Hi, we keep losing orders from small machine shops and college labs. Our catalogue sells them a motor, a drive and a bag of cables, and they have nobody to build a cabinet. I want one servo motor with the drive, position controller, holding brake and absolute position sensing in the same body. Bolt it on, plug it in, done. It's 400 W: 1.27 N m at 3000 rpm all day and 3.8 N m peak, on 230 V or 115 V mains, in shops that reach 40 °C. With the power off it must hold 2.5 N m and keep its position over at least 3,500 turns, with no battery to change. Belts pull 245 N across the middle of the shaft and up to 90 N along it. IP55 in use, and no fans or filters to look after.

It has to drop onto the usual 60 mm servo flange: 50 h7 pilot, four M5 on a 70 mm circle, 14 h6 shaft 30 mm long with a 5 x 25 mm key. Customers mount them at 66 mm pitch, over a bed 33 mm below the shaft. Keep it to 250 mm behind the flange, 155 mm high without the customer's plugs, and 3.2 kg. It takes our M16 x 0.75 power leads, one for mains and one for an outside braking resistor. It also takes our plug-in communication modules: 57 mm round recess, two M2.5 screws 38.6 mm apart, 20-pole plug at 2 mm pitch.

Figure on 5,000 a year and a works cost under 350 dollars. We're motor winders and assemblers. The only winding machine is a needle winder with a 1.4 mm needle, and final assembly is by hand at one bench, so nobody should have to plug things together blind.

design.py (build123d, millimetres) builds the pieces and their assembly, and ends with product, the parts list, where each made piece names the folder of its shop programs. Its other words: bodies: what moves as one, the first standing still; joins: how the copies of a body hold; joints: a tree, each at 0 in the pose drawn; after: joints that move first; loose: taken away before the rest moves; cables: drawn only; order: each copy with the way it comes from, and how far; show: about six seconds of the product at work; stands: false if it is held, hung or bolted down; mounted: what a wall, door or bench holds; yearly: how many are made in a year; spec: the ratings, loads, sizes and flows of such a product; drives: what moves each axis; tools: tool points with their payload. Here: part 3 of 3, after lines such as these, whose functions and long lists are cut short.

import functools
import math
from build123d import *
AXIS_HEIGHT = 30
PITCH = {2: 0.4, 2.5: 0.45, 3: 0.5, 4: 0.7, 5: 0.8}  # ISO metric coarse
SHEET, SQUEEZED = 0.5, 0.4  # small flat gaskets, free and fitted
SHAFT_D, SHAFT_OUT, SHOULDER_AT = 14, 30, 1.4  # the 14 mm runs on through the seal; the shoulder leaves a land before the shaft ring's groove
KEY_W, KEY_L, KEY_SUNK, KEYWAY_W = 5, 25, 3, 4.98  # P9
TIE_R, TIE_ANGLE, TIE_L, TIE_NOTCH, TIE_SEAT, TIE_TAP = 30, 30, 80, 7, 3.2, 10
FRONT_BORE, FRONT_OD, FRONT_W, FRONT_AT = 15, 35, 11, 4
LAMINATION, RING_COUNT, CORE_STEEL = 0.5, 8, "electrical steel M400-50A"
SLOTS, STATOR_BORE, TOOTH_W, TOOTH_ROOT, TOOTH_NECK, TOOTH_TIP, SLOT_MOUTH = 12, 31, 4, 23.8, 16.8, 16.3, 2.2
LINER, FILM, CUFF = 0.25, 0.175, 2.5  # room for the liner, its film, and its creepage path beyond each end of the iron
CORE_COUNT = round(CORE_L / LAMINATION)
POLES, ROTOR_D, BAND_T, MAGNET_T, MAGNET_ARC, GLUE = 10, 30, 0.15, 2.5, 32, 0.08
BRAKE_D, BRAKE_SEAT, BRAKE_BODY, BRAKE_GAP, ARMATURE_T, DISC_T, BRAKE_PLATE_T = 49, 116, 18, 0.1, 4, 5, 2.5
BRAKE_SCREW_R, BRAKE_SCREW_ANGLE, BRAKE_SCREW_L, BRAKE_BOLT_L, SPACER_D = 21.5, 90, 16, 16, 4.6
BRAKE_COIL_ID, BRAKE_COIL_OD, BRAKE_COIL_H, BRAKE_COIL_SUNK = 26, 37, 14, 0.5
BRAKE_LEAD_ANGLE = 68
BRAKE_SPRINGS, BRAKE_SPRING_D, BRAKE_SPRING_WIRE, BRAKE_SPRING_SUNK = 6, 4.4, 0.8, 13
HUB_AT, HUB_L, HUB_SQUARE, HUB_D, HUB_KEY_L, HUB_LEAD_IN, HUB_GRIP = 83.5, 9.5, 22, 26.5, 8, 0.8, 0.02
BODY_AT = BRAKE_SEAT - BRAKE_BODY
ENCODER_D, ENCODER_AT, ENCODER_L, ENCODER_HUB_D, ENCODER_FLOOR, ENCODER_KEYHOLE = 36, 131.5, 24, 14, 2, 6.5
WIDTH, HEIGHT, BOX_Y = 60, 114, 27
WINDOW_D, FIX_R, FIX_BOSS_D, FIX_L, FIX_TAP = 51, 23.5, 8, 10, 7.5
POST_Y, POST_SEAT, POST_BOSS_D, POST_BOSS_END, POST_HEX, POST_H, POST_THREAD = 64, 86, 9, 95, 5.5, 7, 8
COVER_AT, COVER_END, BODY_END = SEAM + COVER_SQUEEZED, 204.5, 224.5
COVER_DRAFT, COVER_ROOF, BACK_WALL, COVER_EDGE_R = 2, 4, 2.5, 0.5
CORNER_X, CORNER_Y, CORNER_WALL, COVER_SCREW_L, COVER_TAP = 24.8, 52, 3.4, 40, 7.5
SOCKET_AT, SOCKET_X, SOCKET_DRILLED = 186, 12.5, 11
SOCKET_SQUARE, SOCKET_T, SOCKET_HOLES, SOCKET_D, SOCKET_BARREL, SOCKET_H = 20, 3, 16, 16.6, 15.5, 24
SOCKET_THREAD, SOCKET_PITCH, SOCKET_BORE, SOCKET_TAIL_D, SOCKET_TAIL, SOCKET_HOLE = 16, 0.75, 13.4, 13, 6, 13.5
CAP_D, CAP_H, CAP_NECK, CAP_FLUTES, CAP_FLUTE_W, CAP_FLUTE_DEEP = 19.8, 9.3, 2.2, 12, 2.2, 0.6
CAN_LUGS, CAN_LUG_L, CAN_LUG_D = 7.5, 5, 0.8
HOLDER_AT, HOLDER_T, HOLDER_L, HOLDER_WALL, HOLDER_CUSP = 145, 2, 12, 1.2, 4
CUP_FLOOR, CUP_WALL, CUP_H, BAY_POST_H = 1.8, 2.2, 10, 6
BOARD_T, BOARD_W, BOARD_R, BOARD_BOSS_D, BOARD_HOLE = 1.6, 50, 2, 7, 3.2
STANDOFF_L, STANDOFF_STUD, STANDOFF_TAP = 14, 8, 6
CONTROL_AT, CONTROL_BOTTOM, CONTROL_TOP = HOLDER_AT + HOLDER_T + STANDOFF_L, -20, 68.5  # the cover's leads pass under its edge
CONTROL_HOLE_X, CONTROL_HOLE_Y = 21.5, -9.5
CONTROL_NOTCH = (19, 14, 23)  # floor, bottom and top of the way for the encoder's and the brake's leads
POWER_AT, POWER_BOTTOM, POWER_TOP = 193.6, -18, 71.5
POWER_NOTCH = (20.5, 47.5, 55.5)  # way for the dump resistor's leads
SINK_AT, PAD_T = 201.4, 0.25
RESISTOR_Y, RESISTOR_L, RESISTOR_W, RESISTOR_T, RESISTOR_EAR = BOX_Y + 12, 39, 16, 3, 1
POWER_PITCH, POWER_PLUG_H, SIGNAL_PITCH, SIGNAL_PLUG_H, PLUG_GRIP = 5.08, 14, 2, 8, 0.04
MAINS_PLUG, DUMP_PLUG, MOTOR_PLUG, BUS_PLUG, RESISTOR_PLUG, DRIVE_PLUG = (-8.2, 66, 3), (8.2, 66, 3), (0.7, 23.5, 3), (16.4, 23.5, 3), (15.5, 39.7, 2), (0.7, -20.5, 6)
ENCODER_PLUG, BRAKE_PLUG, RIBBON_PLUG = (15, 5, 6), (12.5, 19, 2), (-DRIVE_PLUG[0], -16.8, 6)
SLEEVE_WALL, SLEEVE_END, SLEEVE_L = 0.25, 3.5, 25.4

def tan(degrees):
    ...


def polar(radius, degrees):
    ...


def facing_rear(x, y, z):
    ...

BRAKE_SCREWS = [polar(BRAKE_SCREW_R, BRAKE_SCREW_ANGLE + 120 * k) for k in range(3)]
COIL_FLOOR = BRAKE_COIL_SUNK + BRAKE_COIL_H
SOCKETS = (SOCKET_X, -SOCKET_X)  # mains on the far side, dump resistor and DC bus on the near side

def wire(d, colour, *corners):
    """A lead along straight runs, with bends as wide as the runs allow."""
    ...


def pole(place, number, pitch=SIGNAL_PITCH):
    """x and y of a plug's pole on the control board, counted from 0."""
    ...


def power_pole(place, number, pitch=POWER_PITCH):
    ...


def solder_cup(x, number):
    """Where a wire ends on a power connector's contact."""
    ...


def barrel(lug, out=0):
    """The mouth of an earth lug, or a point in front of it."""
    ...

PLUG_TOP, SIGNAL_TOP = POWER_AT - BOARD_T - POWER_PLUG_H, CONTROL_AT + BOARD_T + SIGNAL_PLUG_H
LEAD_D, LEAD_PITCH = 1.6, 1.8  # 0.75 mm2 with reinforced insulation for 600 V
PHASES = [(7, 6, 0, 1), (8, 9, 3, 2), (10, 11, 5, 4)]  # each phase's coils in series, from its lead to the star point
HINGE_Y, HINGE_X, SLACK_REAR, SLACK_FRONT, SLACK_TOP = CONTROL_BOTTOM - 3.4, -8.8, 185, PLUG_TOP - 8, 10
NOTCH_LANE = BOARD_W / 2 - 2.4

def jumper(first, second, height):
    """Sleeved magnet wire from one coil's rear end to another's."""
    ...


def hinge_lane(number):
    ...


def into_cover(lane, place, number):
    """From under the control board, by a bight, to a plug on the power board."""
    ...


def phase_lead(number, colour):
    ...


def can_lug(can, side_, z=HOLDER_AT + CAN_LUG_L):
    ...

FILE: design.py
def capacitor_links():
    """Soldered across the lugs: minus, midpoint, midpoint and plus from left to right."""
    z = HOLDER_AT + CAN_LUG_L - 0.5
    ends = [((can, side_), (can + 2, side_)) for can in (0, 1) for side_ in (-1, 1)] + [((0, 1), (1, -1))]
    return [wire(1, "copper", can_lug(*a, z), can_lug(*b, z)) for a, b in ends]


def capacitor_lead(number, lug, colour):
    z, x = CONTROL_AT - (2.2 if number else 4.2), hinge_lane(3 + number)
    return wire(LEAD_D, colour, can_lug(*lug), can_lug(*lug, z), (x + 3, 22, z), (x + 3, CONTROL_HOLE_Y, z), (x, HINGE_Y, z), *into_cover(3 + number, BUS_PLUG, number))


def brake_lead(number):
    (px, py), aside = pole(BRAKE_PLUG, number), 0.6 * (2 * number - 1)
    start, (x, y) = (tuple(Vector(radius, -aside).rotate(Axis.Z, BRAKE_LEAD_ANGLE))[:2] for radius in (BRAKE_COIL_OD / 2 - 1, BRAKE_SCREW_R))
    notch, front, rear = CONTROL_NOTCH[2] - 2.4 - aside, 140 - aside, SIGNAL_TOP + 4 - aside
    return wire(1, "yellow", (*start, BODY_AT + COIL_FLOOR), (x, y, BRAKE_SEAT + 2), (x, y, front), (NOTCH_LANE, notch, front), (NOTCH_LANE, notch, rear), (px, py, rear), (px, py, SIGNAL_TOP))


def encoder_lead():
    (x, y, _), notch, rear = ENCODER_PLUG, CONTROL_NOTCH[1] + 3.5, SIGNAL_TOP + 8
    return wire(2.5, "grey", (*polar(ENCODER_D / 2, 30), 139), (NOTCH_LANE, NOTCH_LANE * tan(30), 139), (NOTCH_LANE, notch, CONTROL_AT - 3), (NOTCH_LANE, notch, rear), (x, y, rear), (x, y, SIGNAL_TOP))


def ribbon():
    """One fold of slack lies between the boards."""
    (_, near, poles), far, top = RIBBON_PLUG, DRIVE_PLUG[1], POWER_AT - BOARD_T - SIGNAL_PLUG_H
    front, rear, fold = SIGNAL_TOP + 3.3, top - 3.3, SLACK_TOP - 2
    return [wire(1, "grey", (x, near, SIGNAL_TOP), (x, near, front), (x, fold, front), (x, fold, rear), (x, far, rear), (x, far, top)) for x, _ in (pole(RIBBON_PLUG, k) for k in range(poles))]


def cup_approach(x, contact):
    """The last two corners of a lead; those to the rear cups pass under those to the front ones."""
    cx, cy, cz = solder_cup(x, contact)
    return (cx, cy - (6.8 if cz > SOCKET_AT else 4.8), cz), (cx, cy, cz)


def connector_lead(x, contact, place, number, colour):
    (px, py), (under, cup) = power_pole(place, number), cup_approach(x, contact)
    over = (under[0] + math.copysign(1.8, x), 75.5) if cup[2] > SOCKET_AT else (under[0] - math.copysign(1.5, x), 76)
    return wire(LEAD_D, colour, (px, py, PLUG_TOP), (px, py, SLACK_FRONT), (*over, SLACK_FRONT), under, cup)


def earth_lead(x):
    """It crosses to the lug that points away from its receptacle."""
    (under, cup), lug = cup_approach(x, 0 if x < 0 else 3), 3 if x > 0 else 0
    turn = barrel(lug, 7 if lug else 11)
    return wire(LEAD_D, "green", barrel(lug), turn, (*under[:2], turn[2]), under, cup)


def motor_earth_lead():
    (x, y, z), lane, front = barrel(2, 6), BOARD_W / 2 - 2, CONTROL_AT + 8
    return wire(LEAD_D, "green", barrel(1), barrel(1, 6), (x, HINGE_Y, CONTROL_AT - 4), (x, HINGE_Y, front), (lane, -12, front), (lane, 0, front), (lane, 0, z), (lane, -12, z), (x, y, z), barrel(2))


def resistor_lead(number):
    (px, py), z = power_pole(RESISTOR_PLUG, number), SINK_AT - RESISTOR_T / 2
    x, over, front = -8 - 3 * number, POWER_NOTCH[2] - 2.5 - 1.6 * number, PLUG_TOP - 6.4 + 1.6 * number
    return wire(1.2, "white", (x, RESISTOR_Y + RESISTOR_W / 2, z), (x, over, z), (-NOTCH_LANE, over, z), (-NOTCH_LANE, over, front), (px, py, front), (px, py, PLUG_TOP))


# ---------------------------------------------------------------- product
def copies(name, count, first=1):
    return [f"{name}-{k}" for k in range(first, first + count)]


def thread(d, z0, z1, male, pitch=None):
    return {"male": male, "d": d, "pitch": pitch or PITCH[d], "from": [0, 0, z0], "to": [0, 0, z1]}


def tapped(d, depth, planes):
    return [{"male": False, "d": d, "pitch": PITCH[d], "from": list(p.origin), "to": list(p.origin - p.z_dir * depth)} for p in planes]


def made(folder, material, finish, **more):
    return {"folder": folder, "material": material, "finish": finish, **more}


def bought(name, material, finish, grams, **more):
    return {"bought": name, "material": material, "finish": finish, "grams": grams, **more}


def put(names, way=None, travel=0, **more):
    step = {"put": [names] if isinstance(names, str) else list(names), **more}
    return {**step, "from": way, "travel": travel} if way else step


FRONT, REAR, ABOVE, FAR, NEAR = [-1, 0, 0], [1, 0, 0], [0, 0, 1], [0, 1, 0], [0, -1, 0]
SOCKET_WAY = [math.sin(math.radians(COVER_DRAFT)), 0, math.cos(math.radians(COVER_DRAFT))]
STACK = copies("End lamination", RING_COUNT) + copies("Lamination", CORE_COUNT) + copies("End lamination", RING_COUNT, RING_COUNT + 1)
COILS, MAGNETS, LINERS = copies("Stator coil", SLOTS), copies("Rotor magnet", POLES), copies("Slot liner", SLOTS)
BRAKE_PARTS = ["Brake body-1", "Brake coil-1", "Brake armature-1", "Brake disc-1", "Brake plate-1", *copies("Brake spacer", 3), *copies("Brake spring", BRAKE_SPRINGS), *copies("Brake bolt", 3)]
SLEEVES = ["Lead sleeve-1", "Brake sleeve-1"]
POWER_HEADERS = ["Power header 2-1", *copies("Power header 3", 4), "Signal header-3"]
CONTROL_HEADERS = ["Signal header-1", "Signal header-2", "Brake header-1"]
BRAKE = f"spring-applied holding brake {BRAKE_D} mm, 3.25 Nm, 24 V 7 W"
FRONT_BEARING, REAR_BEARING = (f"BEARING {size} 2RS C3" for size in (6202, 6001))  # the wider clearance suits the pressed inner rings
ENCODER = "absolute optical encoder 36 mm, 16 bit, geared for 4096 turns, 5 V"
MAINS_RECEPTACLE, DUMP_RECEPTACLE = (f"M16 power receptacle, square flange 20, 3 + PE {contacts}, 400 V 16 A" for contacts in ("pins", "sleeves"))
CASTING, BLACK = "aluminium A380", "#2e2c2d paint"

product = {
    "name": "Integrated AC servo motor 400 W with brake and absolute encoder",
    "yearly": 5000,
    "pieces": {
        "Front shield": made("front_shield", CASTING, BLACK),
        "Rear housing": made("rear_housing", CASTING, BLACK),
        "Electronics housing": made("electronics_housing", CASTING, BLACK),
        "Finned cover": made("finned_cover", CASTING, BLACK),
        "Lamination": made("lamination", CORE_STEEL, "#3b393b paint"),
        "End lamination": made("end_lamination", CORE_STEEL, "#3b393b paint"),
        "Insulator": made("insulator", "PA6-GF30 V0", "#e6dfc8 plastic"),
        "Shaft": made("shaft", "steel C45", "steel"),
        "Rotor core": made("rotor_core", "free-cutting steel 11SMnPb30", "steel"),
        "Nose gasket": made("nose_gasket", "rubber EPDM", "#55585c rubber"),
        "Motor gasket": made("motor_gasket", "rubber NBR", "black rubber"),
        "Cover gasket": made("cover_gasket", "rubber NBR", "black rubber"),
        "Capacitor holder": made("capacitor_holder", "PA6-GF30 V0", "#e6dfc8 plastic"),
        "Bay liner": made("bay_liner", "PC V0", "black plastic"),
        "Socket collar": made("socket_collar", "rubber NBR", "black rubber"),
        "Power board": made("power_board", "FR4", "green"),
        "Control board": made("control_board", "FR4", "green"),
        "Label": bought("self-adhesive polyester label 15.5 x 20.5", "PET", "white plastic", 0.05),
        "Warning label": bought("self-adhesive polyester label 6.2 x 50, printed: 380 V DC inside, unplug the mains and wait 5 minutes before opening", "PET", "yellow plastic", 0.04),
        "Slot liner": bought(f"slot liner, folded polyester film {FILM}", "PET", "white plastic", 0.45),
        "Stator coil": bought("motor stator coil, 40 turns of enamelled copper wire 0.53", "copper", "copper", 9.6),  # only the wire is bought: it is wound on the tooth
        "Rotor magnet": bought("motor rotor magnet, NdFeB N38SH arc segment 2.5 x 32 deg x 47", "steel", "nickel", 6.6),
        "Rotor band": bought("thin-wall stainless tube 30 x 0.15", "stainless steel 304", "stainless steel", 5),
        "Shaft key": bought(f"parallel key ISO 773 A 5 x 5 x {KEY_L}", "steel C45", "steel", 4.7),
        "Hub key": bought(f"parallel key ISO 773 A 5 x 5 x {HUB_KEY_L}", "steel C45", "steel", 1.4),
        "Front bearing outer": {"bought": FRONT_BEARING, "material": "steel", "finish": "steel"},
        "Front bearing inner": {"bought": FRONT_BEARING, "material": "steel", "finish": "steel"},
        "Rear bearing outer": {"bought": REAR_BEARING, "material": "steel", "finish": "steel"},
        "Rear bearing inner": {"bought": REAR_BEARING, "material": "steel", "finish": "steel"},
        "Bore ring": bought("retaining ring DIN 472 35 x 1.5", "spring steel", "blackened steel", 3.5, flexible=True),
        "Shaft ring": bought("retaining ring DIN 471 15 x 1", "spring steel", "blackened steel", 0.7, flexible=True),
        "Wave washer": bought("wave spring washer 27.4 x 22.5 x 0.3, free height 2.5, 60 N at 1", "spring steel", "blackened steel", 0.5),
        "Shaft seal": bought("radial shaft seal 14 x 35 x 5", "rubber NBR", "black rubber", 5),
        "Bay seal": bought("O-ring 47 x 1.5", "rubber NBR", "black rubber", 0.3),
        "Screw seal": bought("soft aluminium sealing washer 4 x 7 x 0.5", "aluminium", "aluminium", 0.04),
        "Post seal": bought("sealing washer 2.5 x 4.5 x 0.5", "PA6", "black plastic", 0.01),
        "Lead sleeve": bought("silicone sleeving 5.5 x 0.5, 2.5 kV", "silicone", "#b5482f rubber", 0.1),
        "Brake sleeve": bought("silicone sleeving 3.2 x 0.5", "silicone", "#b5482f rubber", 0.07),
        "Shaft sleeve": bought("vinyl shipping cap for a keyed 14 mm shaft", "TPE", "#2a6ae0 plastic", 0.8),
        "Brake body": bought(BRAKE, "steel", "zinc steel", 156, threads=tapped(3, BRAKE_BODY, [facing_rear(x, y, BRAKE_BODY) for x, y in BRAKE_SCREWS])),
        "Brake coil": bought(BRAKE, "PBT-GF30 V0", "#a8642e plastic", 44),
        "Brake armature": bought(BRAKE, "steel", "blackened steel", 48),
        "Brake disc": bought(BRAKE, "phenolic laminate", "#6b5a3a plastic", 6),
        "Brake plate": bought(BRAKE, "steel", "blackened steel", 23),
        "Brake spacer": bought(BRAKE, "steel", "steel", 0.5),
        "Brake spring": bought(BRAKE, "spring steel", "steel", 0.5),
        "Brake bolt": bought(BRAKE, "steel", "zinc steel", 0.9, threads=[thread(3, 4, BRAKE_BOLT_L, True)]),
        "Brake hub": bought("square brake hub 22, bore 15 with keyway", "steel", "steel", 20),
        "Encoder": bought(ENCODER, "aluminium", "aluminium", 55),
        "Encoder hub": bought(ENCODER, "steel", "stainless steel", 13),
        "Bus capacitor": bought("electrolytic capacitor 470 uF 200 V 105 C, ripple 2.4 A at 85 C, 16 x 45, in a 2.5 kV sleeve with top disc", "aluminium", "#1c2f6b plastic", 13),
        "Balancing resistor": bought("metal film resistor 100 kohm 1 W 350 V", "bakelite", "#3f78a8 plastic", 0.2),
        "Power module": bought("three-phase IGBT power module 600 V 20 A, DIP 36 x 21, 14 W", "bakelite", "black plastic", 7),
        "Thermal pad": bought("insulating thermal pad 0.25 mm, 4 kV", "silicone", "#c98f8f rubber", 0.7),
        "Supply potting": bought("two-part silicone potting compound, non-slump, 3 W/mK, 10 kV/mm, UL 94 V-0", "silicone", "#8a8f96 rubber", 25),
        "Dump resistor": bought("flat metal-clad resistor 150 ohm 20 W with thermal fuse for 400 V DC", "aluminium", "aluminium", 5),
        "Doubler relay": bought("power relay 10 A 250 V AC, one make contact, 12 V coil, 18.2 x 10.2 x 14.7", "PBT-GF30 V0", "black plastic", 7),
        "Standoff": bought(f"hexagon spacer M3 x {STANDOFF_L}, male-female", "brass C360", "nickel", 3.2, threads=[thread(3, 0, -STANDOFF_STUD, True), thread(3, STANDOFF_L, STANDOFF_L - STANDOFF_TAP, False)]),
        "Module post": bought(f"hexagon spacer M2.5 x {BAY_POST_H}, male-female", "brass C360", "nickel", 0.7, threads=[thread(2.5, 0, -6, True), thread(2.5, BAY_POST_H, BAY_POST_H - 4.5, False)]),
        "Earth post": bought(f"hexagon spacer M3 x {POST_H}, male-female", "brass C360", "nickel", 1.6, threads=[thread(3, 0, -POST_THREAD, True), thread(3, POST_H, POST_H - 5, False)]),
        "Earth tag": bought("solder tag M3", "brass C260", "nickel", 0.3),
        "Post washer": bought("washer 3.2 x 6.5 x 0.8", "stainless steel 304", "nickel", 0.15),
        "Spring washer": bought("spring lock washer DIN 127 M3", "stainless steel 304", "nickel", 0.15),
        "Earth lug": bought("earth ring terminal M3, 90 deg", "copper", "tin", 0.6),
        "Power header 2": bought("keyed header 5.08, 2 poles, 400 V 16 A", "PA6 V0", "white plastic", 0.9),
        "Power plug 2": bought("keyed crimp plug 5.08, 2 poles, 400 V 16 A", "PA6 V0", "white plastic", 0.8),
        "Power header 3": bought("keyed header 5.08, 3 poles, 400 V 16 A", "PA6 V0", "white plastic", 1.3),
        "Power plug 3": bought("keyed crimp plug 5.08, 3 poles, 400 V 16 A", "PA6 V0", "white plastic", 1.2),
        "Signal header": bought("JST PH header, 6 poles", "PA6 V0", "white plastic", 0.4),
        "Signal plug": bought("JST PH plug, 6 poles", "PA6 V0", "white plastic", 0.3),
        "Brake header": bought("JST PH header, 2 poles", "PA6 V0", "white plastic", 0.15),
        "Brake plug": bought("JST PH plug, 2 poles", "PA6 V0", "white plastic", 0.1),
        "Module socket": bought("right-angle socket 2.0 mm, 2 x 10 poles", "PBT-GF30 V0", "black plastic", 1.2),
        "Mains receptacle": bought(MAINS_RECEPTACLE, "brass C360", "nickel", 20),  # its M16 x 0.75 thread takes the user's plug
        "Mains insert": bought(MAINS_RECEPTACLE, "PBT-GF30 V0", "#e8dc9a plastic", 6),
        "Dump receptacle": bought(DUMP_RECEPTACLE, "brass C360", "nickel", 20, threads=[thread(SOCKET_THREAD, SOCKET_H - SQUEEZED, SOCKET_BARREL + 2, True, SOCKET_PITCH)]),
        "Dump insert": bought(DUMP_RECEPTACLE, "PBT-GF30 V0", "#e8dc9a plastic", 6),
        "Connector gasket": bought("flange gasket for an M16 receptacle", "rubber NBR", "black rubber", 0.15),
        "Connector cap": bought("protective cap M16 x 0.75", "brass C360", "nickel", 9, threads=[thread(SOCKET_THREAD, 1.2 - CAP_H, 0, False, SOCKET_PITCH)]),
        # Every screw and spacer that has no spring washer is set with medium threadlocker
        "Tie screw": bought(f"pan head tie screw DIN 7985 M3 x {TIE_L} 8.8, cross recess", "steel", "zinc steel", 4.7, threads=[thread(3, 25 - TIE_L, -TIE_L, True)]),
        "Housing screw": {"bought": f"ISO4762 M4x{FIX_L}"},
        "Cover screw": {"bought": f"ISO4762 M4x{COVER_SCREW_L}", "finish": "stainless steel"},
        "Brake screw": {"bought": f"ISO4762 M3x{BRAKE_SCREW_L}"},
        "Encoder screw": {"bought": "ISO4762 M3x8"},
        "Tether screw": {"bought": "ISO7045 M2.5x4"},
        "Long screw": {"bought": "ISO7045 M3x8"},
        "Short screw": {"bought": "ISO7045 M3x6"},
        "Connector screw": bought("self-sealing cheese head screw M2 x 8, O-ring under the head", "stainless steel 304", "stainless steel", 0.3, threads=[thread(2, 0, -8, True)]),
    },
    "bodies": {
        "frame": ["Front shield-1"],
        "rotor": ["Shaft-1", "Shaft key-1", "Hub key-1", "Rotor core-1", *MAGNETS, "Rotor band-1", "Front bearing inner-1", "Rear bearing inner-1",
                  "Shaft ring-1", "Brake hub-1", "Brake disc-1", "Encoder hub-1", "Encoder screw-1"],
        "sleeve": ["Shaft sleeve-1"],
    },
    "joins": [
        *[[a, b, "weld"] for a, b in zip(STACK, STACK[1:])],  # laser seams in the eight lines earth every sheet; the tie screws clamp the bare end sheets on the shields
        ["Insulator-1", "Lamination-1", "glue"], ["Insulator-2", f"Lamination-{CORE_COUNT}", "glue"],  # impregnating varnish
        *[[name, "Insulator-2", "tie"] for name in COILS],
        ["Rotor core-1", "Shaft-1", "press"], ["Shaft key-1", "Shaft-1", "press"], ["Hub key-1", "Shaft-1", "press"], ["Brake hub-1", "Shaft-1", "press"],
        *[[name, "Rotor core-1", "glue"] for name in MAGNETS], ["Rotor band-1", MAGNETS[0], "glue"],
        ["Front bearing inner-1", "Shaft-1", "press"], ["Rear bearing inner-1", "Shaft-1", "press"], ["Shaft seal-1", "Front shield-1", "press"],
        *[[name, "Capacitor holder-1", "glue"] for name in copies("Bus capacitor", 4)],  # bedded in silicone
        *[[f"Balancing resistor-{k}", f"Bus capacitor-{k + 2}", "solder"] for k in (1, 2)],
        *[[name, "Power board-1", "solder"] for name in [*POWER_HEADERS, "Power module-1", "Doubler relay-1"]],
        *[[name, "Control board-1", "solder"] for name in [*CONTROL_HEADERS, "Module socket-1"]],
        *[[name.replace("header", "plug"), name, "press"] for name in [*POWER_HEADERS, *CONTROL_HEADERS]],  # each plug has its own catch
        ["Socket collar-1", "Module socket-1", "press"], ["Bay seal-1", "Bay liner-1", "press"], *[[name, "Rear housing-1", "press"] for name in SLEEVES],  # rubber that holds by its own stretch
        ["Cover gasket-1", "Finned cover-1", "glue"],
        ["Supply potting-1", "Finned cover-1", "glue"],  # it bonds as it cures
        ["Nose gasket-1", "Rear housing-1", "glue"],  # it must stay while the housing slides over it
        ["Label-1", "Electronics housing-1", "glue"],
        ["Warning label-1", "Finned cover-1", "glue"],
    ],
    "joints": [
        {"name": "shaft", "type": "hinge", "on": "frame", "moves": "rotor", "at": [FRONT_AT + FRONT_W / 2, 0, AXIS_HEIGHT], "axis": REAR, "after": {"sleeve": SHAFT_OUT}},
        {"name": "sleeve", "type": "slide", "on": "rotor", "moves": "sleeve", "at": [-SHAFT_OUT, 0, AXIS_HEIGHT], "axis": FRONT, "range": [0, SHAFT_OUT], "loose": True},
    ],
    "drives": [{"joint": "shaft", "by": [COILS[0], MAGNETS[0]], "rated": 1.27, "peak": 3.8, "speed": 18000, "brake": True}],  # all coils and all magnets
    "tools": [{"on": "Shaft-1", "at": [-SHAFT_OUT / 2, 0, AXIS_HEIGHT], "payload_kg": 25}],
    # Rails
    #   mains     230 V 4.1 A or 115 V 7.1 A: far M16 receptacle, mains plug, then on the power board fuse T10A (1500 A breaking), varistor, X2 capacitor,
    #             common-mode choke, 10 A inrush thermistor and bridge; for 115 V the user's plug also gives neutral to the third contact,
    #             which goes through the choke's third winding and the doubler relay to the capacitors' midpoint and doubles the voltage;
    #             the relay closes only while the mains measures 90 to 132 V, which keeps the doubled bus below the 380 V of the dump
    #   DC bus    325 V crest, 1.6 A mean, 8 A peak: bridge, 470 uF from four capacitors in the nose, power module, Y2 capacitor to earth; also on the near M16 receptacle;
    #             at rated load a can carries 1.9 A (2.4 A on 115 V); the bus carries peak torque up to rated speed (to 2000 rpm on 115 V)
    #   24 V      0.28 A and 0.3 A for the brake: module socket in the bay, 1.5 A fuse on the control board
    #   5, 3.3 V  0.5 A, from 24 V on the control board: encoder, processor, RS422 drivers, isolator
    #   15, 3.3 V 0.12 A at the bus's potential, from an isolating converter on the control board through the ribbon: gate drivers, current controller and, through a resistor, the doubler relay's coil
    #   earth     both receptacles to the cover's top stud, and from its bottom stud to the motor's; the welded stack is clamped bare between the shields;
    #             the housing has its own post and is clamped bare to cover and motor
    # Loads
    #   motor     0.45 Nm/A cold and 0.41 hot, 3.2 A rms rated, 10 A rms (14 A crest) peak, 115 V crest induced at 3000 rpm: 20 A power module, 16 A plug, three leads to the star-connected coils
    #   brake     24 V 0.3 A: two MOSFETs in series on the control board, one for the processor and one for the enable line, brake plug, two leads;
    #             it closes without current, quickly through a suppressor diode
    #   encoder   5 V: RS422 driver on the control board, encoder plug, one six-core lead
    #   pulses    two RS422 channels in and two out, on the module socket; these, the serial link and the encoder's pairs each have a TVS array at their connector
    #   dump      from 380 V: two MOSFETs on the power board, off unless driven: the inner resistor, which has its own thermal fuse, by two leads, an outer one by the near receptacle
    #   sensors   leg shunts, which also trip the module at 22 A, bus divider and mains divider on the power board; the module trips on its own heat, and the winding's is worked out from the current
    #   stop      an outside contactor cuts the mains; the 24 V rail keeps the position, and the enable line shuts the gates and drops the brake
    "cables": [
        *[phase_lead(k, colour) for k, colour in enumerate(("black", "white", "red"))],
        *[jumper(a, b, 2.7 + k) for k, coils in enumerate(PHASES) for a, b in zip(coils, coils[1:])],
        jumper(PHASES[0][-1], PHASES[1][-1], 5.7), jumper(PHASES[1][-1], PHASES[2][-1], 5.7),
        brake_lead(0), brake_lead(1), encoder_lead(), *ribbon(),
        *[connector_lead(SOCKETS[0], contact, MAINS_PLUG, k, colour) for k, (contact, colour) in enumerate(((0, "blue"), (1, "brown"), (2, "grey")))],
        *[connector_lead(SOCKETS[1], contact, DUMP_PLUG, k, colour) for k, (contact, colour) in enumerate(((1, "black"), (2, "red"), (3, "orange")))],
        *[earth_lead(x) for x in SOCKETS], motor_earth_lead(),
        *[capacitor_lead(k, lug, colour) for k, (lug, colour) in enumerate((((1, -1), "grey"), ((1, 1), "red"), ((0, -1), "black")))], *capacitor_links(),
        resistor_lead(0), resistor_lead(1),
    ],
    "order": [
        {"group": "stator", "steps": [
            put(STACK[0]), *[put(name, REAR, 5) for name in STACK[1:]],
            put(LINERS, REAR, 65), put("Insulator-1", FRONT, 15), put("Insulator-2", REAR, 15), put(COILS, in_place="wound")]},
        {"group": "rotor", "steps": [
            put("Shaft-1"), put("Rotor core-1", REAR, 130), put(MAGNETS, REAR, 130), put("Rotor band-1", REAR, 130), put("Hub key-1", FAR, 15), put("Brake hub-1", REAR, 70)]},
        {"group": "rear end", "steps": [put("Rear housing-1"), put("Wave washer-1", FRONT, 65), put(SLEEVES, REAR, 15)]},
        {"group": "capacitors", "steps": [put("Capacitor holder-1"), put(copies("Bus capacitor", 4), FRONT, 25), put(copies("Balancing resistor", 2), REAR, 5)]},
        {"group": "power board", "steps": [put("Power board-1"), put([*POWER_HEADERS, "Doubler relay-1"], FRONT, 10), put("Power module-1", REAR, 10), put("Signal plug-3", FRONT, 15)]},
        {"group": "control board", "steps": [put("Control board-1"), put(CONTROL_HEADERS, REAR, 10), put("Module socket-1", FRONT, 10), put("Socket collar-1", ABOVE, 8)]},

        # The receptacles come with their leads, which go in through their holes; all crimp contacts are latched in their plugs after threading.
        {"group": "drive", "steps": [
            put("Finned cover-1"), put(["Thermal pad-1", "Dump resistor-1"], FRONT, 40), put(copies("Short screw", 2, 5), FRONT, 45),
            put("Supply potting-1", in_place="poured"),  # the power board is bedded in it before it cures
            put("@power board", FRONT, 40), put(copies("Short screw", 3, 7), FRONT, 40), put(copies("Long screw", 2), FRONT, 45),
            put(copies("Connector gasket", 2), SOCKET_WAY, 10), put(["Mains receptacle-1", "Mains insert-1"], SOCKET_WAY, 15), put(["Dump receptacle-1", "Dump insert-1"], SOCKET_WAY, 15),
            put(copies("Connector screw", 8), SOCKET_WAY, 35), put("Earth lug-1", FRONT, 35), put("Earth lug-4", FRONT, 35), put("Spring washer-3", FRONT, 35), put("Long screw-3", FRONT, 40),
            put(["Power plug 2-1", *copies("Power plug 3", 2)], FRONT, 35), put("Cover gasket-1", FRONT, 10)]},
        put("Front shield-1"), put(["Front bearing outer-1", "Front bearing inner-1"], FRONT, 25), put("Bore ring-1", FRONT, 15),
        put("@rotor", REAR, 60), put("Shaft ring-1", FRONT, 40), put("Shaft seal-1", FRONT, 40), put("@stator", REAR, 135),  # sealant on the spigots only
        # The brake goes on its hub in the open, released by 24 V; the bearing is pressed behind it by its inner ring.
        put(BRAKE_PARTS, REAR, 65), put(["Rear bearing outer-1", "Rear bearing inner-1"], REAR, 35),
        # The leads are threaded through the empty housing's sleeves and kept taut while it slips over brake and bearing; the shaft then turns the shut brake under its screws.
        put("@rear end", REAR, 80), put(copies("Brake screw", 3), REAR, 35), put(copies("Tie screw", 4), FRONT, 90),
        put("Earth lug-2", REAR, 25), put("Spring washer-1", REAR, 25), put("Short screw-10", REAR, 30),
        put("Nose gasket-1", ABOVE, 25), put("Motor gasket-1", REAR, 40), put("Electronics housing-1", REAR, 85), put(copies("Housing screw", 4), REAR, 55),
        put(["Encoder-1", "Encoder hub-1"], REAR, 50), put("Encoder screw-1", REAR, 35), put(copies("Tether screw", 2), REAR, 50),
        put("@capacitors", REAR, 80), put(copies("Standoff", 2), REAR, 40),
        put("@control board", REAR, 25), put(copies("Short screw", 4), REAR, 20), put(["Signal plug-1", "Brake plug-1"], REAR, 15),
        # The cover lies open behind the housing's bottom edge: the motor's earth lead, the phases, the capacitors and the ribbon are connected in plain sight.
        {"group": "open drive", "steps": [
            put("@drive"), put("Earth lug-3", FRONT, 35), put("Spring washer-2", FRONT, 35), put("Short screw-11", FRONT, 40), put(copies("Power plug 3", 2, 3), FRONT, 35)]},
        put("Signal plug-2", REAR, 15), put("@open drive", REAR, 30), put(copies("Screw seal", 4), REAR, 25), put(copies("Cover screw", 4), REAR, 70),
        put("Bay liner-1", ABOVE, 20), put("Bay seal-1", ABOVE, 10), put(copies("Post seal", 2), ABOVE, 15), put(copies("Module post", 2), ABOVE, 25), put("Connector cap-1", SOCKET_WAY, 15),
        put("Earth tag-1", FRONT, 10), put("Post washer-1", FRONT, 10), put("Spring washer-4", FRONT, 10), put("Earth post-1", FRONT, 15),
        put("Label-1", NEAR, 5), put("Warning label-1", SOCKET_WAY, 5), put("Shaft key-1", FAR, 10), put("Shaft sleeve-1", FRONT, SHAFT_OUT),
    ],
    "show": [
        {"move": {"sleeve": SHAFT_OUT}, "seconds": 1},
        {"move": {"shaft": 90}, "seconds": 0.6}, {"move": {"shaft": 180}, "seconds": 0.6}, {"move": {"shaft": -90}, "seconds": 0.9},
        {"move": {"shaft": 1080}, "seconds": 3, "steady": True},
    ],
    "spec": {
        "size": [BODY_END + SHAFT_OUT + SLEEVE_END, WIDTH, 139], "grams": 2800, "volts": 230, "watts": 400,
        "ip": 55,  # holds with a module in the bay and the mains plug on
        "mates": [["Front shield-1", "PCD 70"]],
        "loads": [{"on": "Shaft-1", "newtons": 245, "way": [0, 0, -1], "at": [-SHAFT_OUT / 2, 0, AXIS_HEIGHT]}, {"joint": "shaft", "newton_metres": 3.8}],
    },
    "stands": False,
    "mounted": ["Front shield-1"],
}
